**Kick-off: tyre handling gantry test rig**

Our automation team wants to take uncured tyres off the building machines by their beads, because hands and trolleys mark the soft sidewalls. Before we change a line we need a rig to learn on: a table for one tyre lying flat, and a gantry that grips the tyre, lifts it and carries it away. We will build two a year for our own lines.

What it has to do:
- Tyre: 17.5-inch bead (445 mm), 770 mm outside, 325 mm high, 16 kg. Rated payload 30 kg. Nothing may grip the sidewalls or tread.
- Hold either bead on its own, and pull the two apart with at least 1.5 kN, adjustable.
- Table level with our trolleys, at 850 mm. One person loads it from the front, which must stay open above the table.
- Set the tyre down directly behind the table, at the same height, within 20 s of starting to grip.
- Keep hold of the tyre if air or power fails.
- Engineers will watch and film from all round, so there is no fence. The operator's hands must still be safe, with distances to ISO 13855.

Limits:
- Floor space 3.2 by 1.5 m, with the operator's station beside it; height 2.6 m; mass 900 kg.
- Supplies: air at 6 bar, and 230 V single phase with at most 120 W.
- Talc and rubber dust in the air.
- We will keep adding sensors and moving things, so the frame must accept changes with hand tools.

Aim for 30,000 euros a rig in parts and outside work, without our own assembly hours. Processes and suppliers are open.

The designer's answer:

**Loads and layout**

1. **Air moves everything.** I allow 95 kg for the upper head, so with the payload 125 kg rises. At 150 mm/s an electric lift needs 125 × 9.81 × 0.15 = 184 W, more than the whole 120 W supply. Air cylinders also cost less than servo axes. Electricity only feeds controls.

2. **The gantry reaches forward over the table.** Rails on four tall posts would be simpler, but 120 mm posts at the front corners leave 920 mm for a 770 mm tyre: 75 mm a side for hands. So the front legs end under the table, and the truss holds the tyre's axis 520 mm ahead of its front carriages. Two lift cylinders push with at most 2 × 1,870 N. With carriages 480 mm apart, each front one sees 3,740 × 1,000 / 480 / 2 = 3.9 kN, against a rating of 26.5 kN. Rear carriages are loaded the other way, which profile rails allow.

3. **Travel is 900 mm.** The axis starts 500 mm before the table's rear edge, and the tyre's radius is 385 mm. That needs 885 mm and leaves 15 mm.

4. **Slotted aluminium profile for the frame.** A welded frame would need machining for its rails, and drilling for every new sensor. The posts and the two long beams are 120 mm square: three slot rows a face put one row behind the centred travel rail, and the top takes a 110 mm chain trough.

5. **A welded truss of 30 × 30 × 2 steel tube.** The unbraced front cross tube takes 1,870 × 80 / 190 = 787 N from each cylinder, 305 mm from the chord: 240 N m, or about 140 MPa at its vent hole.

**Taking and stretching the beads**

6. **Six fingers on one cam ring.** A cylinder for each finger would let the fastest push a soft bead off centre. One ring with six slanted slots moves all six together, 60 mm for 27 degrees. Their blades span 330 to 450 mm, so they enter shut and open to the 445 mm bead. A 12 mm lip carries the load. At 2.1 kN a finger takes 350 N, about 7 N per mm of lip; three fingers would double that. Both heads share ring, arms and fingers.

7. **63 mm lift cylinders.** Pulling up, two give 2 × 1,682 N. Less a tenth for seals and 932 N for the head, 2.1 kN is left. Two of 50 mm leave about 0.85 kN and fail the 1.5 kN target.

8. **The lower head reaches through the table.** Its 125 mm stroke takes the fingertips from 40 mm below the surface to 85 mm above. Its down stroke is regulated: at 2 bar it gives 1.1 kN, and the head's estimated 100 kg adds 1 kN, which balances the upper pull. With the regulator wide open a finger could see 800 N. The arm's 25 × 20 mm bar then carries 800 × 184 / 2,083 = 71 MPa.

9. **V rollers on hardened strips guide both heads.** Rollers on one side locate the head; those opposite float along their axes, so the two uprights need not be exactly parallel.

**Holding on and stopping**

10. **Failure of air.** Pilot-operated check valves sit in the lift cylinders' ports, so a torn hose cannot drop a head. A spring presses a rubber-lined pad on each ring: 1,000 × 0.6 × 0.315 = 189 N m. The grip cylinders reach at most 295 × (0.276 + 0.244) = 153 N m.

11. **Travel drive and stops.** A 40 mm rodless cylinder gives 754 N. Its stroke is 920 mm, so shock absorbers stop the gantry 10 mm before the piston's ends. At 200 mm/s, 230 kg brings 5 J. I size for 1 m/s after a lost throttle: 115 J plus 17 J from the drive. Two absorbers at each end take 272 J. That stop loads a cross tube to about 175 MPa. With no throttling at all, a full stroke could put in 679 × 0.9 = 610 J, so each travel port has a fixed 2.8 mm orifice. Air leaves it at no more than 199 m/s, taken at the chamber's pressure, which holds the piston to 199 × 6.16 / 1,257 = 0.98 m/s. Screws in slots hold the stop brackets by friction only, and each bracket takes 132 / 0.025 / 2 = 2.6 kN. A 6 mm pin pressed into each foot therefore sits in a row of holes in the beam's 4.5 mm wall, and loads it to 2,640 / (6 × 4.5) = 98 MPa.

12. **Two-hand control instead of a fence.** ISO 13855 gives 1,600 × 0.4 + 250 = 890 mm for a 0.4 s stop. The desk is anchored over 900 mm from all that moves. Letting go centres the valves.

13. **A welded truss on four straight carriages.** Its lugs have oblong holes with 3 mm of play each way, and stand on shims made up at assembly. Welding errors therefore do not strain the rails.

**Making two a year**

- Frame: bought profile, sawn, drilled and tapped; no tooling.
- Table, set-down plate, trough, valve plate and cylinder spacers: laser-cut aluminium; the trough gets two bends.
- Truss, uprights and head plates: sawn tube and laser-cut steel, MAG welded. Roller threads and carriage seats are cut after welding, because welding moves them.
- Cam rings: C45, laser-cut with stock; rim and slots milled in one set-up so they stay concentric.
- Arms: laser-cut 20 mm steel with three milled seats. Fingers: C45 flat bar, milled and zinc-plated.
- Feet, hangers, seats and end plates: laser-cut steel, powder-coated. Stop brackets: sawn steel angle.
- Drive posts, rod posts, sleeves, pins and brake pads: turned from bar.
- Bought: cylinders, valves, rails, sealed rollers, absorbers, energy chains, cabinet and desk.

**Hoses and cables**

- A loom runs from the valves along the right tie, through one energy chain to the truss and another to the upper head. Both bend at 75 mm radius and have a shelf between layers.
- The lower head's lines hang in a loop.

**Assembly**

1. Stand the posts on their feet and set the anchor bolts loosely; slide low rails, sill and ties down the slots.
2. Fit valves and lower guide, then the middle rails.
3. Lower in the finished lower head. It is 750 mm wide and cannot pass the table's 480 mm opening later.
4. Add the set-down plate's two rails and the top rails, then the table with its cylinders, and the set-down plate.
5. Fit beams, rails, travel cylinder and stops; level the frame and tighten its anchors.
6. Build the blocks on their carriages, set the complete gantry on them, shim, run it end to end, and tighten.
7. Add chains, cabinet, desk, hoses and cables; tighten the desk's anchors.

For service, a shoulder screw moved to each upright's upper hole parks the raised head. Buttons on the check valves release trapped air.

**Check against the brief**

| Target | Verdict |
|---|---|
| 30 kg payload | Met: 294 N against 2.1 kN of spare lift |
| Grip by the beads only | Met: blades open to 450 mm for a 445 mm bead |
| Either bead alone; 1.5 kN between them, adjustable | Each bead has its own head; 2.1 kN by calculation, with estimated head masses, set at the lower lift's regulator; to be tested |
| Table at 850 mm, open front | Met: with the upper head raised, nothing hangs lower than 1,275 mm, 100 mm above the tyre |
| Set down behind table | Position met for a centred 770 mm tyre, with 15 mm to spare; how far a soft tyre bulges is to be tested. A plate on two rails between the columns takes the tyre there, with its top at 850 mm |
| 20 s | About 13 s of motion at rated speeds; to be tested |
| Hold without air or power | Provided for; lining friction and leakage to be tested |
| Operator's distance | Over 900 mm; the 0.4 s stop is to be tested |
| 3.2 × 1.5 m, 2.6 m high | Met: 2.83 × 1.34 m with the gantry at the rear and the cabinet shut, 2.28 m high. One open 800 mm door would take the length to 3.4 m, so the cabinet has two leaves of 400 mm, which reach 3.4 − 0.4 = 3.0 m. Their hinges stop at 120°: folded flat the leaves would span 0.8 + 2 × 0.4 = 1.6 m |
| 900 kg | Estimated 780 kg; to be weighed |
| 6 bar; 230 V, 120 W | Met: no drive needs more than 6 bar, and the controls draw about 1.6 A at 24 V, or 40 W |
| Dust | Rollers sealed, carriages wiped; life to be tested |
| Changes with hand tools | Met by the slots; the travel stops step along rows of pin holes 20 mm apart, and the absorbers' threads set the rest |
| 30,000 euros | Served by air drives, bought profile, laser-cut plate and shared head parts, but not shown: all parts, the scanners below and outside work must be priced before release |

Weak spots that remain:
- The desk protects only its operator. A helper must keep away from the open front, the carriage blocks and the set-down plate, where the tyre comes down and can crush a hand. Laser scanners at floor level must centre the valves when anyone else comes near, at a distance worked out to ISO 13855 from the measured stop; they cost money and clear floor. Their number, places, fields and wiring to the safety relay have to be worked out. The model that follows doesn't have them yet; they must be in it before release.
- Air stops a lift less exactly than a servo, so the height at the bead needs trials.
- The orifices limit the gantry's steady speed, and only while the chamber ahead of the piston is full. With no throttling at all, a stroke could put in more than the absorbers take, so speed after a lost throttle must be measured, and first worked out for an empty chamber ahead. If it passes the 1 m/s I size for, the rig needs smaller orifices or absorbers with a longer stroke before release.

design.py (build123d, millimetres) builds the pieces and their assembly, and ends with product, the parts list, where each made piece names the folder of its shop programs. Its other words: bodies: what moves as one, the first standing still; joins: how the copies of a body hold; joints: a tree, each at 0 in the pose drawn; stops: copies that meet at the end of a range; loops: pins that close a linkage; followers: pushed along until they touch; cables: drawn only; order: each copy with the way it comes from, and how far; show: about six seconds of the product at work; stands: false if it is held, hung or bolted down; mounted: what a wall, door or bench holds; prop: only held or worked on; carries: the load of its use; yearly: how many are made in a year; spec: the ratings, loads, sizes and flows of such a product; drives: what moves each axis; tools: tool points with their payload. Part 1 of 5:

FILE: design.py
"""Tyre handling gantry test rig: a table with a lower bead gripper, and a travelling truss with an upper one."""

from collections import defaultdict, namedtuple
from functools import cache
from math import atan2, cos, degrees, hypot, radians, sin, sqrt, tan

from build123d import *


X, Y, Z = Vector(1, 0, 0), Vector(0, 1, 0), Vector(0, 0, 1)
SIDES = (-1, 1)
UP = (Align.CENTER, Align.CENTER, Align.MIN)
DOWN = (Align.CENTER, Align.CENTER, Align.MAX)
PITCH = {4: 0.7, 5: 0.8, 6: 1, 8: 1.25, 10: 1.5, 12: 1.75, 16: 2}  # ISO 261 coarse threads
TAP_DRILL = {4: 3.3, 5: 4.2, 6: 5, 8: 6.8, 10: 8.5, 12: 10.2, 16: 14}
CLEAR = {4: 4.5, 5: 5.5, 6: 6.6, 8: 9, 10: 11, 12: 13.5}  # ISO 273 medium
SINK_D = 18  # countersink for ISO 10642 M8
WASHER_M8 = (8.4, 16, 1.6)  # ISO 7089

# Aluminium profile, 40 series with slot 8
CELL, CORNER_R, CORE_D = 40, 4, 6.8
SLOT_MOUTH, SLOT_WIDE, SLOT_LIP, SLOT_KNEE, SLOT_DEEP = 8.2, 20, 4.5, 6.5, 12.2
CHANNEL_W = 14  # the hollow between two slots
KEY_HOLE_D, CORE_TAP = 7, 24  # key hole and end thread of a concealed connector
NUT_NOSE, NUT_BODY = 3.5, 6.4  # a slot nut between the lips and under them
POST, TOP_RAIL, THIN_RAIL = 120, 80, 40

# Frame
FRAME_W, TABLE_D, TABLE_Z, TABLE_T = 1160, 920, 850, 10
POST_X, POST_Y, REAR_Y = (FRAME_W - POST) / 2, (TABLE_D - POST) / 2, 1710
SPAN_X, SPAN_Y = FRAME_W - 2 * POST, TABLE_D - 2 * POST
FOOT, FOOT_T, FOOT_R = 300, 25, 6
JACK_GRID, ANCHOR_GRID, ANCHOR_D = (190, 240), (260, 260), 14
LOW_Z, MID_Z, TOP_Z = 55, 420, TABLE_Z - TABLE_T - TOP_RAIL / 2
TIE_Z, SILL_Z, BEAM_Z = 340, 180, 1720
BEAM_Y0, BEAM_L, BEAM_TOP = SPAN_Y / 2, 1560, BEAM_Z + POST / 2
MID_BEAM_Y = 1340
AXIS_Y = -80  # the tyre's axis
TABLE_BACK = SPAN_Y / 2 + TOP_RAIL
TABLE_HOLE_D = 480
TABLE_PITCH = 96
STAND, STAND_NOTCH, STAND_PITCH, STAND_X = (1000, 780), (60, 70), 280, POST_X - CELL  # the set-down plate; its notches clear the columns and the tyre sensor's lead

# Travel
TRAVEL = 900  # takes the tyre clear of the table's rear edge
RAIL_W, RAIL_H, RAIL_WAIST, RAIL_HOLE, RAIL_HEAD, RAIL_SINK = 23, 22, 16.6, 7, 11, 9  # profile rail 25
CAR_H, CAR_GAP, CAR_W, CAR_BODY, CAR_FLANGE, CAR_L, CAR_BLOCK = 36, 5.5, 70, 47, 14, 84, 58
CAR_GRID = (45, 57)
TRAVEL_RAIL_Y0, TRAVEL_RAIL_L = 345, 1550
RAIL_PITCH = 60
TRAVEL_RAIL_HOLES = [35 + RAIL_PITCH * k for k in range(26)]
BLOCK_Y, BLOCK_L, BLOCK_H = (440, 920), 190, 240
HANGER_X, HANGER_T, HANGER_H, END_T = FRAME_W / 2 + CAR_H, 10, 180, 5
HOUSING_X = HANGER_X + HANGER_T + CELL / 2
BLOCK_SCREWS = (120, 160)  # the first is along the block; up it the screws stand 120 apart, in line with the slots
END_W, END_NOTCH = 82, (21, 28)
SEAT_T, SEAT_SCREW_PITCH, SHIM_T = 10, 60, 3  # the plate on each block, and the shim between it and the truss
TRUSS_LUG, TRUSS_LUG_T, LUG_SCREW_X, LUG_SCREW_PITCH, LUG_PLAY = (35, 100), 8, 597, 60, 3
RODLESS_BORE, RODLESS_W, RODLESS_CAP, RODLESS_PISTON = 40, 54, 60, 180
RODLESS_STROKE = TRAVEL + 20  # the piston never reaches its end caps
RODLESS_L = RODLESS_STROKE + RODLESS_PISTON + 2 * RODLESS_CAP
SHUTTLE, SHUTTLE_GRID, SHUTTLE_Y = (120, 90, 10), (56, 70), 700
RODLESS_Y = SHUTTLE_Y + TRAVEL / 2
RODLESS_FEET, RODLESS_FOOT, RODLESS_FOOT_GRID = (MID_BEAM_Y - CELL / 2, REAR_Y), (30, 100, 10), 78
RISER_H = (POST - THIN_RAIL) / 2  # under the front foot
DAMPER_D, DAMPER_PITCH, DAMPER_L, DAMPER_STROKE, DAMPER_NOSE, DAMPER_Z = 25, 1.5, 110, 25, 20, 34  # shock absorbers M25 x 1.5
STOP_ANGLE, STOP_W, STOP_SCREWS, STRIKER, STRIKER_T = (100, 65, 10), 40, (35, 75), (30, 54), 20  # angle EN 10056
STOP_PIN, STOP_STEP, STOP_STEPS = (55, 14), 20, 10  # the pin along the foot and beside its slot, and the row of holes for it

# Energy chains: five pins turn 36 degrees each in the bend
CHAIN_H, CHAIN_IN_H, CHAIN_SIDE, CHAIN_PIN_D, CHAIN_BAR, DIVIDER_T = 35, 25, 8, 12, 22, 2
CHAIN_RISE, CHAIN_BEND, BEND_PINS = 141, 36, 5
CHAIN_PITCH = CHAIN_RISE / sum(sin(radians(CHAIN_BEND * k)) for k in range(BEND_PINS))
CHAIN_SEAT, CHAIN_FLOOR, CHAIN_GRID = CHAIN_H / 2 + 1.2, 4.2, 24  # an end bracket's floor and its screws
Chain = namedtuple("Chain", "piece inside links bend way")  # its inner width, its links, the first pin of the bend, and the way the joint moves that pin
TRAVEL_CHAIN, LIFT_CHAIN = Chain("Wide chain", 62, 18, 11, -1), Chain("Chain", 38, 15, 3, 1)
TRAVEL_BEND_Y, LIFT_CHAIN_AT = 1090, (326, 285, 1870)
TRAVEL_CHAIN_Y = TRAVEL_BEND_Y + TRAVEL_CHAIN.bend * CHAIN_PITCH
TROUGH_Y0, TROUGH_L, TROUGH_W, TROUGH_H, TROUGH_T, TROUGH_R = 1040, 660, 110, 40, 2, 2
CHAIN_LUG, CHAIN_LUG_T, CHAIN_ARM_L = (50, 120), 10, 190

# Truss
TUBE, TUBE_WALL, TUBE_R, VENT_D = 30, 2, 3, 4
CHORD_X, BOTTOM_Z, RISE = 630, 1868, 187
TRUSS_Z, UPPER_Z = BOTTOM_Z - TUBE / 2, BOTTOM_Z + TUBE + RISE
BOTTOM_CHORD, TOP_CHORD = (-211, 1160), (-25, 905)
BOTTOM_CROSS_Y, TOP_CROSS_Y = (-190, 0, 360, 545, 1090), (0, 440, 865)
DIAGONALS = {"End diagonal": (180, [(-180, 1), (650, 1), (1060, -1)]),  # run, then foot and lean of each
             "Long diagonal": (280, [(335, -1)]),
             "Steep diagonal": (50, [(385, 1)]),
             "Short diagonal": (120, [(600, -1)])}
BRACE_FOOT_X = 305
DECK_X, DECK_T = (270, 470), 12  # the plate under each lift cylinder
SHELF_X, SHELF_Y, SHELF_T = (470, 600), (-195, -5), 3
DRIVER, DRIVER_T = (100, 120), 8
TRUSS_BOX = (535, AXIS_Y)
LAMP_PAD, LAMP_PAD_T, LAMP_Y, LAMP_GRID = (70, 50), 5, 1125, 54

# Lift cylinders, ISO 15552, bore 63
BORE, CAP_W, CAP_L, CYL_BASE, CYL_GRID, COLLAR_D, COLLAR_L, SPIGOT_L = 63, 75, 40.5, 121, 56.5, 45, 27, 4
ROD_D, ROD_OUT, ROD_THREAD, ROD_THREAD_L, ROD_PITCH = 20, 37, 16, 32, 1.5
COLLAR_HOLE_D = COLLAR_D + 1
G38, G14, G18 = 16.66, 13.16, 9.73  # ISO 228 ports
COUPLING_L, LOCK_NUT_H = 72, 8
COUPLED = COUPLING_L + 2 * LOCK_NUT_H
UPPER_X, UPPER_STROKE, UPPER_OUT = 325, 300, 150
INSERTED = -60  # the upper lift with the lips inside the tyre
LOWER_X = 395
LOWER_STROKE, LOWER_OUT = 125, 100  # the head stays 25 or more from the front rails, ISO 13854
TRANSMITTER_L, TRANSMITTER_RANGE = 141, 128
SPACER_T = 5
LOWER_CYL_Z = TABLE_Z - TABLE_T - SPACER_T - CYL_BASE - LOWER_STROKE

# Lift guides
UPPER_UPRIGHT_D, LOWER_UPRIGHT_D, UPRIGHT_WALL, UPRIGHT_R = 30, 50, 5, 7.5
STRIP_W, STRIP_T, STRIP_OVER, STRIP_HOLE, STRIP_PITCH = 32, 6, 12, 8, 100
WHEEL_D, WHEEL_ROOT, WHEEL_W, WHEEL_NECK, WHEEL_PLAY = 36, 28, 12, 8, 0.06
WHEEL_SHIM = 3  # shim rings under each roller bring its groove into the track's plane
STRIP_LEAD_IN = (2, 12)
GUIDE_H = WHEEL_NECK + WHEEL_W / 2 + STRIP_T / 2
UPPER_UPRIGHT_W, UPPER_UPRIGHT_Z, UPPER_STRIP_L, UPRIGHT_BEVEL = 100, 1275, 540, 58
FLANGE_X, FLANGE_W, FLANGE_T, FLANGE_SCREWS = (364, 444), 132, 10, [(x, y) for x in (376, 428) for y in (-54, 54)]
UPPER_UPRIGHT_L = TRUSS_Z - DECK_T - FLANGE_T - UPPER_UPRIGHT_Z
CATCH_Z, PARK_Z, CATCH_NOTCH = 1330, 1638, (24, 60)  # a screw catches the upper head 10 below its stroke; moved up, it parks the raised head
CATCH_D, CATCH_L, CATCH_HEAD, CATCH_THREAD_L = 10, 16, (16, 7), 13  # ISO 7379
LOWER_UPRIGHT_W, LOWER_UPRIGHT_Z, LOWER_UPRIGHT_L = 150, 50, 360
BASE_W, BASE_H, BASE_WALL, BASE_R, BASE_BEVEL, BASE_SCREWS, SPUR_W, SPUR_H = 200, 60, 4, 6, 50, 140, 80, 40
BASE_Z = LOW_Z + THIN_RAIL / 2

# Heads: z = 0 is the plate's face toward the tyre, and the fingers point to -z
UPPER_HEAD_Z, LOWER_HEAD_Z = 1512, 500
PLATE_W, PLATE_T, RIB_T, PLATE_BACK, UPPER_FRONT, LOWER_FRONT, OPENING_D = 750, 10, 8, 400, 355, 335, 420
FINGER_ANGLES = range(30, 360, 60)
CAR_R, SLIDE_RAIL_R, SLIDE_RAIL_L = 262, 200, 280
CAR_SEAT, CAR_SEAT_R, CAR_SEAT_PLAY = 1, 7, 0.5  # a milled seat; each carriage is pushed against one of its walls
CAR_SEAT_SIZE, SLIDE_Z = (CAR_BLOCK + 2 * CAR_SEAT_R + 2, CAR_W + CAR_SEAT_PLAY), CAR_H - CAR_SEAT
SLIDE_RAIL_HOLES = [30 + RAIL_PITCH * k for k in range(5)]
ARM_SCREWS_R, ACCESS_D = [SLIDE_RAIL_R + s for s in SLIDE_RAIL_HOLES[-2:]], 14
ARM_T, ARM_POST_R, ARM_TOP, ARM_LOW, ARM_CORNER = 20, 398, 100, 125, 20
PAD_W, PAD_LOW, PAD_CORNER, LUG_W, LUG_TOP = 22, 185, 6, 28, 69
ARM_DOWELS_R, DOWEL_D, DOWEL_L, DOWEL_OUT, DOWEL_HOLE = (425, 455), 6, 20, 8, (5.98, 13)  # ISO 2338
ARM_CLAMP_HOLES = ((230, -112.5), (440, -95))  # they hold the arm on the mill's table
FINGER_R, FINGER_W, FINGER_T, FINGER_TOP, FINGER_TIP = 208, 50, 10, 132, 335
LIP_H, LIP_T, FINGER_EDGE, FINGER_RUN_OUT, FINGER_SCREWS = 12, 10, 2, 7, (145, 172)
RING_D, RING_BORE, RING_T, RING_TOP = 630, 420, 12, 54
CAM_SHUT, CAM_OPEN, CAM_R, CAM_TURN, CAM_SLOT_W = 235, 295, 278, 27, 19.3  # follower's radius: shut, open and as drawn
RING_CLAMP_R, RING_CLAMP_ANGLE, RING_CLAMP_D = 285, 58, 9  # holes that hold the ring on the mill's table
FOLLOWER_D, FOLLOWER_W, FOLLOWER_FACE, FOLLOWER_STUD, FOLLOWER_SHANK = 19, 11, 0.6, 20, 10  # KR19
ROLLER_D, ROLLER_FLANGE, ROLLER_W, ROLLER_GROOVE, ROLLER_PLAY = 32, 40, 20, 13, 0.25
ROLLER_ANGLES = (50, 130, 230, 310)  # the plate sags alike at all four, so the ring stays free
ROLLER_R = RING_D / 2 + ROLLER_D / 2 + ROLLER_PLAY
ROLLER_SLEEVE_L = RING_TOP + RING_T / 2 - ROLLER_W / 2
SLEEVE_D, SLEEVE_BORE, NECK_D, NECK_L, POST_SLOT_W = 20, 10.2, 14, 6, 24
GRIP_Z, GRIP_STROKE = 37, 125  # the grip cylinders' axis
Grip = namedtuple("Grip", "pivot radius shut")  # a cylinder's pivot; radius and angle of its post with the fingers shut
REAR_GRIP, LEFT_GRIP, RIGHT_GRIP = Grip((-192, 255), 300, 73.5), Grip((-290, -316), 255, 189), Grip((290, 316), 255, 9)
UPPER_GRIPS, LOWER_GRIPS = (REAR_GRIP, LEFT_GRIP), (LEFT_GRIP, RIGHT_GRIP)
ROUND_BORE, ROUND_TUBE, ROUND_D, ROUND_CAP, ROUND_BASE = 25, 26.5, 30, 17, 76  # ISO 6432, bore 25
NOSE_D, NOSE_L, ROUND_ROD, ROUND_OUT, ROUND_THREAD_L, ROUND_PITCH = 22, 22, 10, 28, 22, 1.25
EYE_W, EYE_R, EYE_BORE = 16, 12, 8
ROD_END_L, ROD_END_BALL, BALL_W, SMALL_NUT_H = 43, 19.05, 14, 5
ROD_END_AT = ROUND_OUT + SMALL_NUT_H + ROD_END_L
PIVOT_PIN_D, CLIP_GROOVE, CLIP_SLOT, PIVOT_TIP = 7.95, 6, 0.8, 2.5
BRAKE_R, BRAKE_STROKE, BRAKE_GAP, UPPER_BRAKE, LOWER_BRAKE = 418, 10, 6, 221, 319
BRAKE_BORE, BRAKE_W, BRAKE_L, BRAKE_CAP, BRAKE_PISTON = 63, 72, 65, 16, 10
BRAKE_FORCE = 1000  # its springs; with a friction of 0.6 on the rim this holds 189 N m, against the grip cylinders' 153
BRAKE_LUG, BRAKE_PAD_D, BRAKE_PAD_L, BRAKE_PAD_TAP, BRAKE_PAD_CORE = (70, 90), 32, 60, 18, 8.8
BRAKE_GUIDE, BRAKE_GUIDE_R, BRAKE_GUIDE_D, LINING_T = (48, 88), 334, 32.8, 3
BRAKE_Z = -RING_TOP - RING_T / 2
WALL_T, BRACKET_W, BRACKET_X, BRACKET_TOP, BRACKET_NOTCH = 10, 190, 295, 138, 50
WALL_Z, UPPER_WHEELS_Z = (-74, 150), (-52, 120)
ROD_POST_D, ROD_POST_TAPS = 32, (20, 27)
ROD_POST_L = TRUSS_Z - ROD_OUT - UPPER_OUT - COUPLED - UPPER_HEAD_Z - PLATE_T
FRONT_BOX, REAR_BOX = Pos(-205, -292, PLATE_T), Pos(320, 310, PLATE_T) * Rot(0, 0, 90)
LOWER_BOX, HOSE_HOLE, HOSE_HOLE_D = Pos(205, 340, PLATE_T) * Rot(0, 0, 180), (250, -315), 20
APRON_Y, APRON_W, APRON_L, LOWER_WHEELS_Z = 214, 240, 372, (230, 360)
APRON_NOTCH = (104, 42)  # 10 below the stroke its top rests on the base's spur
WING_X, WING_ROOT, WING_TIP, WING_R = 250, 80, 20, 60  # each apron runs out into two ribs under the plate
APRON_KEYS_Z = (160, 310)  # a key reaches the track strips' screws through the apron, as the lift brings them by
STIRRUP_Y, STIRRUP_TOP, STIRRUP_FOOT, STEP, STEP_T = 45, (305, 371), 54, (70, 126), 20
STIRRUP_L = LOWER_HEAD_Z - PLATE_T - (LOWER_CYL_Z - ROD_OUT - LOWER_OUT - COUPLED)
CYL_NOTCH_X, CYL_NOTCH_W = 352, 82
UPPER_GUIDE_X, LOWER_GUIDE_Y = PLATE_W / 2 + GUIDE_H, APRON_Y + WALL_T + GUIDE_H

# Services
BOX_W, BOX_H, BOX_LID, BOX_WALL, BOX_FOOT, BOX_GRID = 110, 66, 14, 3, 1.5, 80
LID_GRID, LID_SINK, SOCKET_PITCH, SOCKET_Z, SOCKET_L = 92, 6, 20, 26, 8
TERMINAL_BOX, TERMINAL_LID, TERMINAL_X, TERMINAL_GRID = (240, 160, 80), 8, -250, 270
SERVICE_X, SERVICE_D, SERVICE_T, SERVICE_SCREWS = (160, 440), 150, 6, (190, 410)
VALVES, VALVES_AT, VALVES_GRID, VALVE_SLICE = (100, 70, 230), (335, -375), 70, 25
AIR_UNIT_AT, AIR_UNIT_GRID = (195, -350), 50
CABINET, CABINET_Z, CABINET_WALL, CABINET_GRID, DOOR_T = (800, 280, 1640), 190, 1.5, 660, 20
CABINET_Y, CABINET_SEAM_Z = REAR_Y + POST / 2, 795
DOOR_HINGES_Z, KNUCKLE, DOOR_SWING = (200, 820, 1440), (5, 40), 120
DIN_Z, DIN_L, DIN_BOSS = 1300, 600, 10
STOP_Z, STOP_OFFSET, EYE_SENSOR_Z = 650, 24, 960
ISOLATOR, ISOLATOR_Y, ISOLATOR_Z, BUSH_D, BUSH_L = (70, 50, 60), 1930, 1450, 22, 14  # the main switch in the cabinet's left wall
PANEL, PANEL_Z, PANEL_POST, HANDS_APART, HOOD = (160, 700, 80), 950, 80, 560, (130, 120, 75)  # two-hand control, ISO 13851
PANEL_X, PANEL_Y = -1400, -500  # over 900 from all that moves, for a stop in 0.4 s, ISO 13855
BIG_HOSE, HOSE, PILOT, SUPPLY_HOSE = 8, 6, 4, 10
MAINS, TRUNK, CORD, LEAD, EARTH_WIRE = 9, 10, 6, 4, 4  # a switch's lead has three cores
HOLDER, HOLDER_WALL = (72, 12, 24), 1.5  # the room in a loom holder
LOOM_TRUSS_X, LOOM_MIDDLE = 420, 5  # the loom on the truss, and how far the travel hoses shift its middle on the frame

# Green tyre with a 17.5 inch bead: radius and height along the outside, from the lower bead to the upper
TYRE = [(265, 0), (305, 24), (350, 60), (372, 90), (383, 125), (385, 160), (378, 195), (362, 230), (335, 265), (300, 295), (262, 318), (240, 325)]
TYRE_BEAD_R, TYRE_WALL, TYRE_BANDS = 222.5, 12, (4, 6, 7, 8, 9)


def polar(radius, angle, z=0):
    return Vector(radius * cos(radians(angle)), radius * sin(radians(angle)), z)


def grid(dx, dy):
    return [(sx * dx / 2, sy * dy / 2) for sx in SIDES for sy in SIDES]


def facing(point, z=Z, x=None):
    """A place at the point, with its own z along z."""
    return Location(Plane(origin=point, z_dir=z, x_dir=x))


def cam_turn(radius):
    """How far the ring has turned from shut when the followers stand at that radius."""
    start = polar(CAM_SHUT, 0)
    along = (polar(CAM_OPEN, CAM_TURN) - start).normalized()
    point = start + along * (sqrt(start.dot(along) ** 2 + radius ** 2 - CAM_SHUT ** 2) - start.dot(along))
    return degrees(atan2(point.Y, point.X))


RING_TURNED = cam_turn(CAM_R)
CAM_SLOT = (polar(CAM_SHUT, -RING_TURNED), polar(CAM_OPEN, CAM_TURN - RING_TURNED))


def grip_post(grip, turned=RING_TURNED):
    return polar(grip.radius, grip.shut - turned)


def grip_out(grip, turned=RING_TURNED):
    """How far that cylinder's rod stands out."""
    return (grip_post(grip, turned) - Vector(grip.pivot)).length - ROUND_BASE - GRIP_STROKE - ROD_END_AT


def strip_holes(length):
    count = int((length - 40) // STRIP_PITCH) + 1
    return [length / 2 + (k - (count - 1) / 2) * STRIP_PITCH for k in range(count)]


def strip_x(upright_w):
    """The back edge of a track strip, from the upright's middle."""
    return upright_w / 2 + STRIP_OVER - STRIP_W


def wheel_x(upright_w):
    return upright_w / 2 + STRIP_OVER + WHEEL_ROOT / 2 + WHEEL_PLAY


# Profile bars: section, length, key holes along x as (y, z) and along y as (x, z), tapped cores at each end
Bar = namedtuple("Bar", "w h length across_x across_y start end")
CORNERS = grid(2 * CELL, 2 * CELL)
LEG_TOP = [(x, y) for x in (-CELL, 0, CELL) for y in (-CELL, 0, CELL) if (x, y) not in ((0, 0), (0, -CELL))]
RAIL_KEYS = [(-CELL, LOW_Z - FOOT_T), (-CELL, MID_Z - FOOT_T), (-CELL, TOP_Z - CELL / 2 - FOOT_T), (0, TOP_Z - CELL / 2 - FOOT_T)]
TIE_KEYS, SILL_KEYS = ([(s * CELL, z - FOOT_T) for s in SIDES] for z in (TIE_Z, SILL_Z))
LEVEL_PAIR, UPRIGHT_PAIR, LOW_PAIR = [(s * CELL, 0) for s in SIDES], [(0, s * CELL) for s in SIDES], [(s * CELL / 2, -CELL / 2) for s in SIDES]
FLAT_PAIR = [(s * CELL / 2, 0) for s in SIDES]
STAND_PAIR, STAND_KEYS = [(0, s * CELL / 2) for s in SIDES], [(CELL, TOP_Z + s * CELL / 2 - FOOT_T) for s in SIDES]
COLUMN_L = BEAM_Z - POST / 2 - FOOT_T
LEG = Bar(POST, POST, TABLE_Z - TABLE_T - FOOT_T, RAIL_KEYS, RAIL_KEYS, CORNERS, LEG_TOP + [(0, -CELL)])
LEFT_COLUMN = Bar(POST, POST, COLUMN_L, RAIL_KEYS, RAIL_KEYS + TIE_KEYS + STAND_KEYS, CORNERS, CORNERS)
RIGHT_COLUMN = LEFT_COLUMN._replace(across_y=[(-x, z) for x, z in LEFT_COLUMN.across_y])
REAR_COLUMN = Bar(POST, POST, COLUMN_L, SILL_KEYS, TIE_KEYS + STAND_KEYS + [(-x, z) for x, z in STAND_KEYS], CORNERS, CORNERS)
BEAM = Bar(POST, POST, BEAM_L, [(0, MID_BEAM_Y + s * CELL / 2 - BEAM_Y0) for s in SIDES] + [(s * CELL, REAR_Y - BEAM_Y0) for s in SIDES],
           [(x, y + dy - BEAM_Y0) for y in (POST_Y, REAR_Y) for x, dy in CORNERS], [], [])
TIE = Bar(POST, POST, REAR_Y - POST_Y - POST, [], [], LEVEL_PAIR, LEVEL_PAIR)
STAND_RAIL = Bar(THIN_RAIL, TOP_RAIL, TIE.length, [], [], STAND_PAIR, STAND_PAIR)
SILL = Bar(POST, POST, SPAN_X, [], [], LEVEL_PAIR, LEVEL_PAIR)
REAR_BEAM = Bar(POST, POST, SPAN_X, [], [], UPRIGHT_PAIR, UPRIGHT_PAIR)
MID_BEAM = Bar(TOP_RAIL, THIN_RAIL, SPAN_X, [], [], FLAT_PAIR, FLAT_PAIR)
LONG_TOP_RAIL, SHORT_TOP_RAIL = (Bar(TOP_RAIL, TOP_RAIL, span, [], [], LOW_PAIR, LOW_PAIR) for span in (SPAN_X, SPAN_Y))
LONG_RAIL, SHORT_RAIL = (Bar(THIN_RAIL, THIN_RAIL, span, [], [], [(0, 0)], [(0, 0)]) for span in (SPAN_X, SPAN_Y))
HOUSING_CORES = [(0, s * (BLOCK_H - CELL) / 2) for s in SIDES]
HOUSING = Bar(CELL, BLOCK_H, BLOCK_L, [], [], HOUSING_CORES, HOUSING_CORES)
HOUSING_SCREWS = [(y, BLOCK_L / 2 + z) for z, y in grid(BLOCK_SCREWS[0], BLOCK_H - 3 * CELL)]
HOUSING_SEAT_D = 14

# Hole patterns of the plates
TABLE_ROWS = [TABLE_PITCH * k for k in range(-4, 5)]
FRONT_SCREWS, BACK_SCREWS = ([(x, y + s * CELL / 2) for x in TABLE_ROWS for s in SIDES] for y in (TOP_RAIL / 2 - TABLE_D / 2, TABLE_BACK - TOP_RAIL / 2))
SIDE_SCREWS = {side: [(side * (FRAME_W - TOP_RAIL + s * CELL) / 2, CELL - POST_Y + TABLE_PITCH * k) for k in range(1, 7) for s in SIDES] for side in SIDES}
LEG_SCREWS = [(side * (POST_X - x), y - POST_Y) for side in SIDES for x, y in LEG_TOP]
CYL_HOLES = grid(CYL_GRID, CYL_GRID)
LOWER_CYL_SCREWS = [(side * LOWER_X + x, AXIS_Y + y) for side in SIDES for x, y in CYL_HOLES]
RAIL_SCREWS = FRONT_SCREWS + BACK_SCREWS + SIDE_SCREWS[-1] + SIDE_SCREWS[1]
TABLE_HOLES = RAIL_SCREWS + LEG_SCREWS + LOWER_CYL_SCREWS
CAR_HOLES = [polar(CAR_R + r, a) + polar(t, a + 90) for a in FINGER_ANGLES for r, t in grid(*CAR_GRID)]
ACCESS_HOLES = [polar(ARM_SCREWS_R[0], a) for a in FINGER_ANGLES if a % 180 != 90]
ROLLER_HOLES = [polar(ROLLER_R, a) for a in ROLLER_ANGLES]
BOX_HOLES = [(s * BOX_GRID / 2, s * BOX_GRID / 2) for s in SIDES]
SHELF_HOLES = [(TRUSS_BOX[0] - sum(SHELF_X) / 2 + x, TRUSS_BOX[1] - sum(SHELF_Y) / 2 + y) for x, y in BOX_HOLES]
POST_HOLES = [grip_post(grip) for grip in (REAR_GRIP, LEFT_GRIP, RIGHT_GRIP)]
RING_CLAMP_HOLES = [polar(RING_CLAMP_R, RING_CLAMP_ANGLE + 60 * k) for k in range(6)]
UPPER_WHEELS = [(s * wheel_x(UPPER_UPRIGHT_W), z) for s in SIDES for z in UPPER_WHEELS_Z]
LOWER_WHEELS = [(s * wheel_x(LOWER_UPRIGHT_W), z) for s in SIDES for z in LOWER_WHEELS_Z]
UPPER_STRIP_TAPS = [(s * (strip_x(UPPER_UPRIGHT_W) + STRIP_HOLE), z) for s in SIDES for z in strip_holes(UPPER_STRIP_L)]
LOWER_STRIP_TAPS = [(s * (strip_x(LOWER_UPRIGHT_W) + STRIP_HOLE), z) for s in SIDES for z in strip_holes(LOWER_UPRIGHT_L)]
CATCH_TAPS = [(0, z - UPPER_UPRIGHT_Z) for z in (CATCH_Z, PARK_Z)]
SEAT_SCREWS, LUG_SCREWS = [(0, k * SEAT_SCREW_PITCH) for k in (-1, 0, 1)], [(LUG_SCREW_X - HOUSING_X, s * LUG_SCREW_PITCH / 2) for s in SIDES]
BASE_HOLES = grid(FRAME_W - THIN_RAIL, BASE_SCREWS)
TROUGH_SCREWS = [(along, s * CELL) for along in (15, TROUGH_L - 15) for s in SIDES]
CHAIN_HOLES = [(s * CHAIN_GRID / 2, 0) for s in SIDES]
TROUGH_HOLES = TROUGH_SCREWS + [(TRAVEL_CHAIN_Y + CHAIN_PITCH / 2 - TROUGH_Y0 + x, y) for x, y in CHAIN_HOLES]
VALVE_HOLES = [(VALVES_AT[0] + s * VALVES_GRID / 2, VALVES_AT[1]) for s in SIDES] + [(AIR_UNIT_AT[0] + s * AIR_UNIT_GRID / 2, AIR_UNIT_AT[1]) for s in SIDES]
SERVICE_HOLES = [(x, THIN_RAIL / 2 - TABLE_D / 2) for x in SERVICE_SCREWS]
STAND_SCREWS = [(side * STAND_X, STAND_PITCH * k) for side in SIDES for k in (-1, 0, 1)]
STOP_HOLES = [(s * x, y + out * (STOP_STEP * k - STRIKER_T / 2 - DAMPER_NOSE - STOP_PIN[0]) - BEAM_Y0) for s in SIDES for k in range(STOP_STEPS)
              for x, y, out in ((STOP_PIN[1], BOTTOM_CROSS_Y[3], 1), (CELL - STOP_PIN[1], BOTTOM_CROSS_Y[1] + TRAVEL, -1))]  # alike on both sides, so one beam serves either


# ---------------------------------------------------------------- Frame

@cache
def profile_section(w, h):
    """The section of a slotted profile of w by h."""
    nx, ny = round(w / CELL), round(h / CELL)
    floor = SLOT_WIDE / 2 - (SLOT_DEEP - SLOT_KNEE)
    slot = [(0, SLOT_MOUTH / 2), (-SLOT_LIP, SLOT_MOUTH / 2), (-SLOT_LIP, SLOT_WIDE / 2), (-SLOT_KNEE, SLOT_WIDE / 2), (-SLOT_DEEP, floor)]
    with BuildSketch() as section:
        RectangleRounded(w, h, CORNER_R)
        for turn, depth, count in ((0, w, ny), (90, h, nx), (180, w, ny), (270, h, nx)):
            with Locations(Rot(0, 0, turn) * Pos(depth / 2, 0)), GridLocations(1, CELL, 1, count):
                Polygon(*slot, *[(u, -v) for u, v in reversed(slot)], align=None, mode=Mode.SUBTRACT)
        for turn, depth, count in ((0, w, ny), (90, h, nx)):
            quarter = [(depth / 2 - SLOT_LIP, CHANNEL_W / 2), (depth / 2 - CHANNEL_W / 2, CHANNEL_W / 2), (depth / 2 - SLOT_DEEP, SLOT_DEEP)]
            half = quarter + [(-u, v) for u, v in reversed(quarter)]
            if count > 1:
                with Locations(Rot(0, 0, turn)), GridLocations(1, CELL, 1, count - 1):
                    Polygon(*half, *[(-u, -v) for u, v in half], align=None, mode=Mode.SUBTRACT)
        with GridLocations(CELL, CELL, nx, ny):
            Circle(CORE_D / 2, mode=Mode.SUBTRACT)
        if min(nx, ny) > 2:
            Rectangle(w - 2 * CELL, h - 2 * CELL, mode=Mode.SUBTRACT)
    return section.sketch


def profile_bar(bar):
    with BuildPart() as part:
        extrude(profile_section(bar.w, bar.h), amount=bar.length)
        keys = [facing((0, y, z), X) for y, z in bar.across_x] + [facing((x, 0, z), Y) for x, z in bar.across_y]
        if keys:
            with Locations(*keys):
                Hole(KEY_HOLE_D / 2, POST)
        if bar.start:
            with Locations(*[(x, y, 0) for x, y in bar.start], *[(x, y, bar.length) for x, y in bar.end]):
                Hole(8 / 2, CORE_TAP)
    return part.part


def make_leg():
    return profile_bar(LEG)


def make_left_column():
    return profile_bar(LEFT_COLUMN)


def make_right_column():
    return profile_bar(RIGHT_COLUMN)


def make_rear_column():
    return profile_bar(REAR_COLUMN)


def make_beam():
    with BuildPart() as beam:
        add(profile_bar(BEAM))
        with Locations(*[facing((x, POST / 2, z), Y) for x, z in STOP_HOLES]):
            Hole(DOWEL_D / 2 + 0.1, DOWEL_OUT + 1)
    return beam.part


def make_tie():
    return profile_bar(TIE)


def make_sill():
    return profile_bar(SILL)


def make_rear_beam():
    return profile_bar(REAR_BEAM)


def make_middle_beam():
    return profile_bar(MID_BEAM)


def make_long_table_rail():
    return profile_bar(LONG_TOP_RAIL)


def make_short_table_rail():
    return profile_bar(SHORT_TOP_RAIL)


def make_long_rail():
    return profile_bar(LONG_RAIL)


def make_short_rail():
    return profile_bar(SHORT_RAIL)


def make_stand_rail():
    return profile_bar(STAND_RAIL)


def make_foot_plate():
    with BuildPart() as foot:
        with BuildSketch():
            RectangleRounded(FOOT, FOOT, FOOT_R)
        extrude(amount=FOOT_T)
        with GridLocations(*ANCHOR_GRID, 2, 2):
            Hole(ANCHOR_D / 2)
        with GridLocations(*JACK_GRID, 2, 2):
            Hole(12 / 2)
        with Locations(*[facing((x, y, 0), -Z) for x, y in CORNERS]):
            CounterSinkHole(CLEAR[8] / 2, SINK_D / 2, counter_sink_angle=90)
    return foot.part


def make_table():
    with BuildPart() as table:
        with BuildSketch() as outline:
            with Locations((0, -TABLE_D / 2)):
                Rectangle(FRAME_W, TABLE_BACK + TABLE_D / 2, align=(Align.CENTER, Align.MIN))
            with Locations((-POST_X, POST_Y), (POST_X, POST_Y)):
                Rectangle(POST + 2, POST + 2, mode=Mode.SUBTRACT)
            fillet(outline.vertices(), CORNER_R)
            with Locations((0, AXIS_Y)):
                Circle(TABLE_HOLE_D / 2, mode=Mode.SUBTRACT)
        extrude(amount=TABLE_T)
        with Locations(*[(x, y, TABLE_T) for x, y in TABLE_HOLES]):
            CounterSinkHole(CLEAR[8] / 2, SINK_D / 2, counter_sink_angle=90)
    return table.part


def make_stand_plate():
    """Takes the tyre behind the table; its origin is the tyre's axis there."""
    with BuildPart() as plate:
        with BuildSketch() as outline:
            Rectangle(*STAND)
            with Locations(*[(s * STAND[0] / 2, -STAND[1] / 2) for s in SIDES]):
                Rectangle(2 * STAND_NOTCH[0], 2 * STAND_NOTCH[1], mode=Mode.SUBTRACT)
            fillet(outline.vertices(), CORNER_R)
        extrude(amount=TABLE_T)
        with Locations(*[(x, y, TABLE_T) for x, y in STAND_SCREWS]):
            CounterSinkHole(CLEAR[8] / 2, SINK_D / 2, counter_sink_angle=90)
    return plate.part


def make_cylinder_spacer():
    with BuildPart() as spacer:
        with BuildSketch():
            RectangleRounded(CAP_W + 5, CAP_W + 5, 8)
            Circle(COLLAR_HOLE_D / 2, mode=Mode.SUBTRACT)
            with Locations(*CYL_HOLES):
                Circle(CLEAR[8] / 2, mode=Mode.SUBTRACT)
        extrude(amount=SPACER_T)
    return spacer.part


def make_service_plate():
    with BuildPart() as plate:
        with BuildSketch():
            with Locations((sum(SERVICE_X) / 2, (SERVICE_D - TABLE_D) / 2)):
                RectangleRounded(SERVICE_X[1] - SERVICE_X[0], SERVICE_D, 6)
            with Locations(*SERVICE_HOLES):
                Circle(CLEAR[8] / 2, mode=Mode.SUBTRACT)
            with Locations(*VALVE_HOLES):
                Circle(CLEAR[6] / 2, mode=Mode.SUBTRACT)
        extrude(amount=SERVICE_T)
    return plate.part


def make_chain_trough():
    with BuildPart() as trough:
        with BuildSketch(Plane.YZ) as section:
            Rectangle(TROUGH_W, TROUGH_H, align=(Align.CENTER, Align.MIN))
            fillet(section.vertices().group_by(Axis.Y)[0], TROUGH_R + TROUGH_T)
            with Locations((0, TROUGH_T + TROUGH_H)):
                RectangleRounded(TROUGH_W - 2 * TROUGH_T, 2 * TROUGH_H, TROUGH_R, mode=Mode.SUBTRACT)
        extrude(amount=TROUGH_L)
        with Locations(*TROUGH_HOLES):
            Hole(CLEAR[6] / 2)
    return trough.part


def make_foot_riser():
    with BuildPart() as riser:
        Box(*RODLESS_FOOT[:2], RISER_H, align=UP)
        with GridLocations(1, RODLESS_FOOT_GRID, 1, 2):
            Hole(CLEAR[8] / 2)
    return riser.part


def make_stop_bracket():
    """Its foot lies on y = 0, and the shock absorber points to -x"""
    foot, leg, wall = STOP_ANGLE
    with BuildPart() as bracket:
        with BuildSketch():
            Rectangle(foot, wall, align=Align.MIN)
            Rectangle(wall, leg, align=Align.MIN)
        extrude(amount=STOP_W / 2, both=True)
        with Locations(facing((0, DAMPER_Z, 0), -X)):
            Hole(DAMPER_D / 2, wall)
        with Locations(*[facing((x, wall, 0), Y) for x in STOP_SCREWS]):
            Hole(CLEAR[8] / 2, wall)
        with Locations(*[facing((STOP_PIN[0], wall, s * STOP_PIN[1]), Y) for s in SIDES]):
            Hole(DOWEL_HOLE[0] / 2, wall)  # the pin goes into the one nearer the tyre
    return bracket.part


# ---------------------------------------------------------------- Welded tubes

def box_tube(w, h, wall, r, length, start=0, end=0):
    """A rectangular tube along z. Each end is cut through the axis, and rises toward +y by that angle."""
    with BuildPart() as tube:
        with BuildSketch(Plane.XY.offset(-2 * h)):
            RectangleRounded(w, h, r)
            RectangleRounded(w - 2 * wall, h - 2 * wall, r - wall, mode=Mode.SUBTRACT)
        extrude(amount=length + 4 * h)
        split(bisect_by=Plane.XY.rotated((start, 0, 0)), keep=Keep.TOP)
        split(bisect_by=Plane(origin=(0, 0, length), z_dir=Plane.XY.rotated((end, 0, 0)).z_dir), keep=Keep.BOTTOM)
    return tube.part


def truss_tube(length, bevel=0, vent=True):
    with BuildPart() as tube:
        add(box_tube(TUBE, TUBE, TUBE_WALL, TUBE_R, length, bevel, bevel))
        if vent:
            with Locations(facing((0, -TUBE / 2, length / 2), -Y)):
                Hole(VENT_D / 2, 2 * TUBE_WALL)  # lets the air out in welding
    return tube.part


def diagonal(name):
    """Length and bevel of a diagonal whose ends lie flat on the two chords."""
    run = DIAGONALS[name][0]
    return hypot(run, RISE), -degrees(atan2(run, RISE))


CROSS_L, SPINE_L = 2 * CHORD_X - TUBE, BOTTOM_CROSS_Y[-1] - BOTTOM_CROSS_Y[-2] - TUBE
BOTTOM_CHORD_L, TOP_CHORD_L = BOTTOM_CHORD[1] - BOTTOM_CHORD[0], TOP_CHORD[1] - TOP_CHORD[0]
SPUR_L = LOWER_GUIDE_Y - BASE_W / 2
UPRIGHT_NOSE = UPPER_UPRIGHT_D / 2 * tan(radians(UPRIGHT_BEVEL))  # from the tip to where the cut meets the axis
BASE_L = FRAME_W - BASE_H * tan(radians(BASE_BEVEL))


def make_bottom_chord():
    return truss_tube(BOTTOM_CHORD_L, vent=False)


def make_top_chord():
    return truss_tube(TOP_CHORD_L, vent=False)


def make_cross_tube():
    return truss_tube(CROSS_L)


def make_spine():
    return truss_tube(SPINE_L)


def make_end_diagonal():
    return truss_tube(*diagonal("End diagonal"))


def make_long_diagonal():
    return truss_tube(*diagonal("Long diagonal"))


def make_steep_diagonal():
    return truss_tube(*diagonal("Steep diagonal"))


def make_short_diagonal():
    return truss_tube(*diagonal("Short diagonal"))


def make_chain_arm():
    return truss_tube(CHAIN_ARM_L, vent=False)


def make_upper_upright():
    with BuildPart() as upright:
        add(box_tube(UPPER_UPRIGHT_W, UPPER_UPRIGHT_D, UPRIGHT_WALL, UPRIGHT_R, UPPER_UPRIGHT_L - UPRIGHT_NOSE, start=UPRIGHT_BEVEL))
        with Locations(*[facing((x, -UPPER_UPRIGHT_D / 2, z - UPRIGHT_NOSE), -Y) for x, z in UPPER_STRIP_TAPS]):
            Hole(5 / 2, 2 * UPRIGHT_WALL)
        with Locations(*[facing((x, -UPPER_UPRIGHT_D / 2, z - UPRIGHT_NOSE), -Y) for x, z in CATCH_TAPS]):
            Hole(8 / 2, 2 * UPRIGHT_WALL)
    return upright.part


def make_lower_upright():
    with BuildPart() as upright:
        add(box_tube(LOWER_UPRIGHT_W, LOWER_UPRIGHT_D, UPRIGHT_WALL, UPRIGHT_R, LOWER_UPRIGHT_L))
        with Locations(*[facing((x, -LOWER_UPRIGHT_D / 2, z), -Y) for x, z in LOWER_STRIP_TAPS]):
            Hole(5 / 2, 2 * UPRIGHT_WALL)
    return upright.part


def make_base_beam():
    with BuildPart() as beam:
        add(box_tube(BASE_W, BASE_H, BASE_WALL, BASE_R, BASE_L, start=BASE_BEVEL, end=-BASE_BEVEL))
        with Locations(*[facing((x, -BASE_H / 2, BASE_L / 2 + z), -Y) for z, x in BASE_HOLES]):
            Hole(CLEAR[8] / 2, 2 * BASE_WALL)
    return beam.part


def make_base_spur():
    with BuildPart() as spur:
        add(box_tube(SPUR_W, SPUR_H, BASE_WALL, BASE_R, SPUR_L))
        with Locations(facing((0, -SPUR_H / 2, SPUR_L / 2), -Y)):
            Hole(VENT_D / 2, 2 * BASE_WALL)
    return spur.part


# ---------------------------------------------------------------- Plates of the gantry

DECK_Y = (BOTTOM_CROSS_Y[0] - TUBE / 2 + 5 - AXIS_Y, BOTTOM_CROSS_Y[1] + TUBE / 2 - 5 - AXIS_Y)


def make_cylinder_deck():
    """The plate under a lift cylinder; its origin is the tyre's axis."""
    with BuildPart() as plate:
        with BuildSketch():
            with Locations((sum(DECK_X) / 2, sum(DECK_Y) / 2)):
                RectangleRounded(DECK_X[1] - DECK_X[0], DECK_Y[1] - DECK_Y[0], 4)
            with Locations((UPPER_X, 0)):
                Circle(COLLAR_HOLE_D / 2, mode=Mode.SUBTRACT)
        extrude(amount=DECK_T)
        with Locations((UPPER_X, 0)), Locations(*CYL_HOLES):
            Hole(CLEAR[8] / 2)
        with Locations(*FLANGE_SCREWS):
            Hole(8 / 2)
    return plate.part


def make_upright_flange():
    with BuildPart() as flange:
        with BuildSketch():
            with Locations((sum(FLANGE_X) / 2, 0)):
                RectangleRounded(FLANGE_X[1] - FLANGE_X[0], FLANGE_W, 6)
            with Locations(*FLANGE_SCREWS):
                Circle(CLEAR[8] / 2, mode=Mode.SUBTRACT)
        extrude(amount=FLANGE_T)
    return flange.part


def make_box_shelf():
    with BuildPart() as shelf:
        with BuildSketch():
            RectangleRounded(SHELF_X[1] - SHELF_X[0], SHELF_Y[1] - SHELF_Y[0], 4)
            with Locations(*SHELF_HOLES):
                Circle(CLEAR[4] / 2, mode=Mode.SUBTRACT)
        extrude(amount=SHELF_T)
    return shelf.part


def make_driver_plate():
    with BuildPart() as plate:
        with BuildSketch():
            RectangleRounded(*DRIVER, 6)
            with GridLocations(*reversed(SHUTTLE_GRID), 2, 2):
                Circle(CLEAR[8] / 2, mode=Mode.SUBTRACT)
        extrude(amount=DRIVER_T)
    return plate.part


def make_lamp_pad():
    with BuildPart() as pad:
        with BuildSketch():
            RectangleRounded(*LAMP_PAD, 4)
        extrude(amount=LAMP_PAD_T)
        with GridLocations(LAMP_GRID, 1, 2, 1):
            Hole(5 / 2)
    return pad.part


def make_chain_lug():
    with BuildPart() as lug:
        with BuildSketch():
            Rectangle(*CHAIN_LUG)
        extrude(amount=CHAIN_LUG_T)
        with Locations(*CHAIN_HOLES):
            Hole(6 / 2)
    return lug.part


def make_striker():
    with BuildPart() as striker:
        with BuildSketch() as outline:
            Rectangle(*STRIKER, align=(Align.CENTER, Align.MAX))
            fillet(outline.vertices().group_by(Axis.Y)[0], 4)
        extrude(amount=STRIKER_T)
    return striker.part


def make_truss_lug():
    """Its origin is the middle of a housing's top. The oblong holes let the blocks stand where their rails put them"""
    with BuildPart() as lug:
        with BuildSketch() as outline:
            with Locations((CHORD_X - TUBE / 2 - HOUSING_X, 0)):
                Rectangle(*TRUSS_LUG, align=(Align.MAX, Align.CENTER))
            fillet(outline.vertices().group_by(Axis.X)[0], 6)
            with Locations(*LUG_SCREWS):
                SlotCenterToCenter(2 * LUG_PLAY, CLEAR[8], mode=Mode.SUBTRACT)
        extrude(amount=TRUSS_LUG_T)
    return lug.part


def make_truss_seat():
    """Lies on a carriage housing and carries the truss; its origin is the middle of the housing's top"""
    with BuildPart() as seat:
        with BuildSketch():
            with Locations(((CELL - END_W) / 2, 0)):
                RectangleRounded(END_W, BLOCK_L, 3)
        extrude(amount=SEAT_T)
        with Locations((0, 0, SEAT_T)), Locations(*SEAT_SCREWS):
            CounterSinkHole(CLEAR[8] / 2, SINK_D / 2, counter_sink_angle=90)
        with Locations(*LUG_SCREWS):
            Hole(8 / 2)
    return seat.part


def make_seat_shim():
    """Drawn at its nominal thickness: each is made up so that the truss bears on all four seats before it is screwed down"""
    inner, outer = CELL / 2 - END_W, CHORD_X + TUBE / 2 - HOUSING_X
    with BuildPart() as shim:
        with BuildSketch():
            with Locations(((inner + outer) / 2, 0)):
                RectangleRounded(outer - inner, TRUSS_LUG[1], 3)
            for x, y in LUG_SCREWS:
                SlotCenterPoint((inner, y), (x, y), CLEAR[10], mode=Mode.SUBTRACT)
        extrude(amount=SHIM_T)
    return shim.part


HANGER_TAPS = [(z - BLOCK_L / 2, y) for y, z in HOUSING_SCREWS]


def make_hanger():
    """Sits on a carriage and carries its housing; its origin is the rail's height"""
    with BuildPart() as hanger:
        with BuildSketch():
            RectangleRounded(BLOCK_L - 2, HANGER_H, 4)
        extrude(amount=HANGER_T)
        with Locations((0, 0, HANGER_T)), GridLocations(*CAR_GRID, 2, 2):
            CounterSinkHole(CLEAR[8] / 2, SINK_D / 2, counter_sink_angle=90)
        with Locations(*HANGER_TAPS):
            Hole(8 / 2)
    return hanger.part


def make_carriage_housing():
    with BuildPart() as housing:
        add(profile_bar(HOUSING))
        with Locations(*[facing((CELL / 2, y, z), X) for y, z in HOUSING_SCREWS]):
            CounterBoreHole(CLEAR[8] / 2, HOUSING_SEAT_D / 2, SLOT_DEEP)
    return housing.part


def make_end_plate():
    """Closes a carriage block; its origin is the housing's middle, and the rail lies toward -x."""
    with BuildPart() as plate:
        with BuildSketch() as outline:
            with Locations((CELL / 2, 0)):
                Rectangle(END_W, BLOCK_H, align=(Align.MAX, Align.CENTER))
            with Locations((CELL / 2 - END_W, 0)):
                Rectangle(*END_NOTCH, align=(Align.MIN, Align.CENTER), mode=Mode.SUBTRACT)
            fillet(outline.vertices(), 3)
            with Locations(*HOUSING_CORES):
                Circle(CLEAR[8] / 2, mode=Mode.SUBTRACT)
        extrude(amount=END_T)
    return plate.part


# ---------------------------------------------------------------- Heads

def head_plate(front, notch_x, notch_w, grips):
    with BuildPart() as plate:
        with BuildSketch() as outline:
            with Locations((0, -front)):
                Rectangle(PLATE_W, front + PLATE_BACK, align=(Align.CENTER, Align.MIN))
            fillet(outline.vertices(), 4)
            with GridLocations(PLATE_W, 1, 2, 1):
                Rectangle(PLATE_W - 2 * notch_x, notch_w, mode=Mode.SUBTRACT)
            Circle(OPENING_D / 2, mode=Mode.SUBTRACT)
            for grip in grips:
                SlotArc(CenterArc((0, 0), grip.radius, grip.shut - CAM_TURN, CAM_TURN, mode=Mode.PRIVATE), POST_SLOT_W, mode=Mode.SUBTRACT)
            with Locations(*ACCESS_HOLES):
                Circle(ACCESS_D / 2, mode=Mode.SUBTRACT)
            with Locations(*CAR_HOLES):
                Circle(CLEAR[8] / 2, mode=Mode.SUBTRACT)
        extrude(amount=PLATE_T)
        with BuildSketch():
            with PolarLocations(CAR_R, len(FINGER_ANGLES), FINGER_ANGLES[0]), Locations((0, CAR_SEAT_PLAY / 2)):
                RectangleRounded(*CAR_SEAT_SIZE, CAR_SEAT_R)
        extrude(amount=CAR_SEAT, mode=Mode.SUBTRACT)
        with Locations(*ROLLER_HOLES):
            Hole(10 / 2)
        with Locations(*[facing((*grip.pivot, 0), -Z) for grip in grips]):
            CounterSinkHole(CLEAR[8] / 2, SINK_D / 2, counter_sink_angle=90)
    return plate.part


UPPER_BOX_HOLES, LOWER_BOX_HOLES = ([(box * Pos(at)).position for box in boxes for at in BOX_HOLES] for boxes in ((FRONT_BOX, REAR_BOX), (LOWER_BOX,)))


def make_upper_plate():
    with BuildPart() as plate:
        add(head_plate(UPPER_FRONT, PLATE_W / 2 - WALL_T, BRACKET_W + 0.8, UPPER_GRIPS))
        with GridLocations(2 * UPPER_X, 1, 2, 1):
            Hole(CLEAR[12] / 2)
        with Locations(*UPPER_BOX_HOLES):
            Hole(CLEAR[4] / 2)
    return plate.part


def make_lower_plate():
    with BuildPart() as plate:
        add(head_plate(LOWER_FRONT, CYL_NOTCH_X, CYL_NOTCH_W, LOWER_GRIPS))
        with Locations(HOSE_HOLE):
            Hole(HOSE_HOLE_D / 2)
        with Locations(*LOWER_BOX_HOLES):
            Hole(CLEAR[4] / 2)
    return plate.part


STAND_H = LIFT_CHAIN_AT[2] + (2 * LIFT_CHAIN.bend + BEND_PINS - LIFT_CHAIN.links - 1.5) * CHAIN_PITCH - UPPER_HEAD_Z - PLATE_T


def make_chain_stand():
    """Holds the lift chain's moving end; its origin lies between the two screws."""
    with BuildPart() as stand:
        with BuildSketch() as outline:
            with Locations((STAND_H, 0)):
                Rectangle(STAND_H + CHAIN_GRID, CHAIN_LUG[0], align=(Align.MAX, Align.CENTER))
            fillet(outline.vertices().group_by(Axis.X)[0], 6)
        extrude(amount=CHAIN_LUG_T)
        with Locations(*CHAIN_HOLES):
            Hole(6 / 2)
    return stand.part


def make_bracket_wall():
    with BuildPart() as wall:
        with BuildSketch():
            with Locations((0, sum(WALL_Z) / 2)):
                RectangleRounded(BRACKET_W, WALL_Z[1] - WALL_Z[0], 4)
            with Locations((0, WALL_Z[0])):
                SlotOverall(2 * CATCH_NOTCH[1], CATCH_NOTCH[0], rotation=90, mode=Mode.SUBTRACT)
        extrude(amount=WALL_T)
        with Locations(*UPPER_WHEELS):
            Hole(10 / 2)
    return wall.part


CHEEK = (PLATE_W / 2 - WALL_T - BRACKET_X, BRACKET_TOP - PLATE_T - RIB_T)


def make_bracket_cheek():
    with BuildPart() as cheek:
        with BuildSketch():
            Rectangle(*CHEEK, align=Align.MIN)
        extrude(amount=RIB_T)
    return cheek.part


def make_bracket_cap():
    """Its origin is the rod's axis; the notch opens toward the tyre's."""
    with BuildPart() as cap:
        with BuildSketch():
            with Locations((BRACKET_X - UPPER_X, 0)):
                Rectangle(CHEEK[0], BRACKET_W, align=(Align.MIN, Align.CENTER))
                SlotCenterToCenter(2 * (UPPER_X - BRACKET_X), BRACKET_NOTCH, mode=Mode.SUBTRACT)
        extrude(amount=RIB_T)
    return cap.part


def brake_plate(size, bore):
    with BuildPart() as lug:
        with BuildSketch() as outline:
            Rectangle(*size, align=(Align.CENTER, Align.MAX))
            chamfer(outline.vertices().group_by(Axis.Y)[0], size[0] / 5)
            with Locations((0, BRAKE_Z)):
                Circle(bore / 2, mode=Mode.SUBTRACT)
        extrude(amount=RIB_T)
    return lug.part


def make_brake_lug():
    return brake_plate(BRAKE_LUG, NOSE_D + 0.6)


def make_brake_guide():  # takes the pad's side load off the piston rod
    return brake_plate(BRAKE_GUIDE, BRAKE_GUIDE_D)

def make_apron():
    """Hangs under the lower plate and carries four V rollers; y is the distance from the plate's face."""
    with BuildPart() as apron:
        with BuildSketch() as outline:
            half = [(WING_X, 0), (WING_X, WING_TIP), (APRON_W / 2, WING_ROOT), (APRON_W / 2, APRON_L)]
            with Locations((0, PLATE_T)):
                Polygon(*half, *[(-x, y) for x, y in reversed(half)], align=None)
            with Locations((0, PLATE_T + APRON_L)):
                Rectangle(*APRON_NOTCH, align=(Align.CENTER, Align.MAX), mode=Mode.SUBTRACT)
            fillet(outline.vertices().filter_by_position(Axis.Y, APRON_L / 2, 2 * APRON_L), 8)
            fillet(outline.vertices().group_by(Axis.Y)[2], WING_R)
            with Locations(*[(0, z) for z in APRON_KEYS_Z]), GridLocations(2 * (strip_x(LOWER_UPRIGHT_W) + STRIP_HOLE), 1, 2, 1):
                Circle(ACCESS_D / 2, mode=Mode.SUBTRACT)
        extrude(amount=WALL_T)
        with Locations(*LOWER_WHEELS):
            Hole(10 / 2)
    return apron.part


def make_stirrup_cheek():
    with BuildPart() as cheek:
        with BuildSketch():
            Polygon((STIRRUP_TOP[0], 0), (STIRRUP_TOP[1], 0), (LOWER_X + STIRRUP_FOOT / 2, STIRRUP_L / 2), (LOWER_X + STIRRUP_FOOT / 2, STIRRUP_L),
                    (LOWER_X - STIRRUP_FOOT / 2, STIRRUP_L), align=None)
        extrude(amount=RIB_T)
    return cheek.part


def make_stirrup_step():
    with BuildPart() as step:
        with BuildSketch():
            RectangleRounded(*STEP, 4)
        extrude(amount=STEP_T)
        Hole(ROD_THREAD / 2)
    return step.part


def make_cam_ring():
    start, end = CAM_SLOT
    with BuildPart() as ring:
        with BuildSketch():
            Circle(RING_D / 2)
            Circle(RING_BORE / 2, mode=Mode.SUBTRACT)
            with PolarLocations(0, len(FINGER_ANGLES), FINGER_ANGLES[0]):
                SlotCenterPoint((start + end) / 2, end, CAM_SLOT_W, mode=Mode.SUBTRACT)
        extrude(amount=RING_T)
        with Locations(*POST_HOLES):
            Hole(10 / 2)
        with Locations(*RING_CLAMP_HOLES):
            Hole(RING_CLAMP_D / 2)
    return ring.part


ARM_PAD_R, ARM_END_R = FINGER_R - FINGER_T, SLIDE_RAIL_R + SLIDE_RAIL_L
ARM_TAPS = ([((r, -SLIDE_Z, ARM_T / 2), Y, 6, 14, 19) for r in ARM_SCREWS_R] + [((CAM_R, -LUG_TOP, ARM_T / 2), Y, 8, 23, 28)]
            + [((ARM_PAD_R, -z, ARM_T / 2), X, 8, PAD_W, PAD_W) for z in FINGER_SCREWS])  # mouth, way out, thread, its depth, the drill's


def arm_outline(stock=0):
    """x is the radius from the tyre's axis, y the height under the head plate. The seats of rail, follower and finger are milled, and the blank has stock on them."""
    rail_seat, follower_seat, finger_seat = stock - SLIDE_Z, stock - LUG_TOP, ARM_PAD_R + stock
    with BuildSketch() as outline:
        Polygon((ARM_PAD_R - PAD_W, -ARM_TOP), (ARM_PAD_R - PAD_W, -PAD_LOW), (finger_seat, -PAD_LOW), (finger_seat, -ARM_LOW),
                (ARM_END_R - ARM_CORNER, -ARM_LOW), (ARM_END_R, ARM_CORNER - ARM_LOW), (ARM_END_R, rail_seat), (ARM_POST_R, rail_seat), (ARM_POST_R, -ARM_TOP),
                (CAM_R + LUG_W / 2, -ARM_TOP), (CAM_R + LUG_W / 2, follower_seat), (CAM_R - LUG_W / 2, follower_seat), (CAM_R - LUG_W / 2, -ARM_TOP), align=None)
        fillet(outline.vertices().filter_by_position(Axis.Y, -PAD_LOW - 1, 1 - ARM_TOP).filter_by(lambda v: abs(v.X - finger_seat) > 1), 4)
        fillet(outline.vertices().sort_by_distance((finger_seat, -ARM_LOW))[0], PAD_CORNER)
        with Locations(*ARM_CLAMP_HOLES):
            Circle(CLEAR[6] / 2, mode=Mode.SUBTRACT)
    return outline.sketch


def make_slider_arm():
    with BuildPart() as arm:
        extrude(arm_outline(), amount=ARM_T, dir=Z)
        with Locations(*[facing((r, -SLIDE_Z, ARM_T / 2), Y) for r in ARM_DOWELS_R]):
            Hole(DOWEL_HOLE[0] / 2, DOWEL_HOLE[1])
        for mouth, out, thread, deep, drilled in ARM_TAPS:
            with Locations(facing(mouth, -out)):
                Cylinder(thread / 2, deep, align=UP, mode=Mode.SUBTRACT)
                Cylinder(TAP_DRILL[thread] / 2, drilled, align=UP, mode=Mode.SUBTRACT)
    return arm.part


FINGER_L = FINGER_TIP - FINGER_TOP
FINGER_HOLES = [z - FINGER_TOP for z in FINGER_SCREWS]
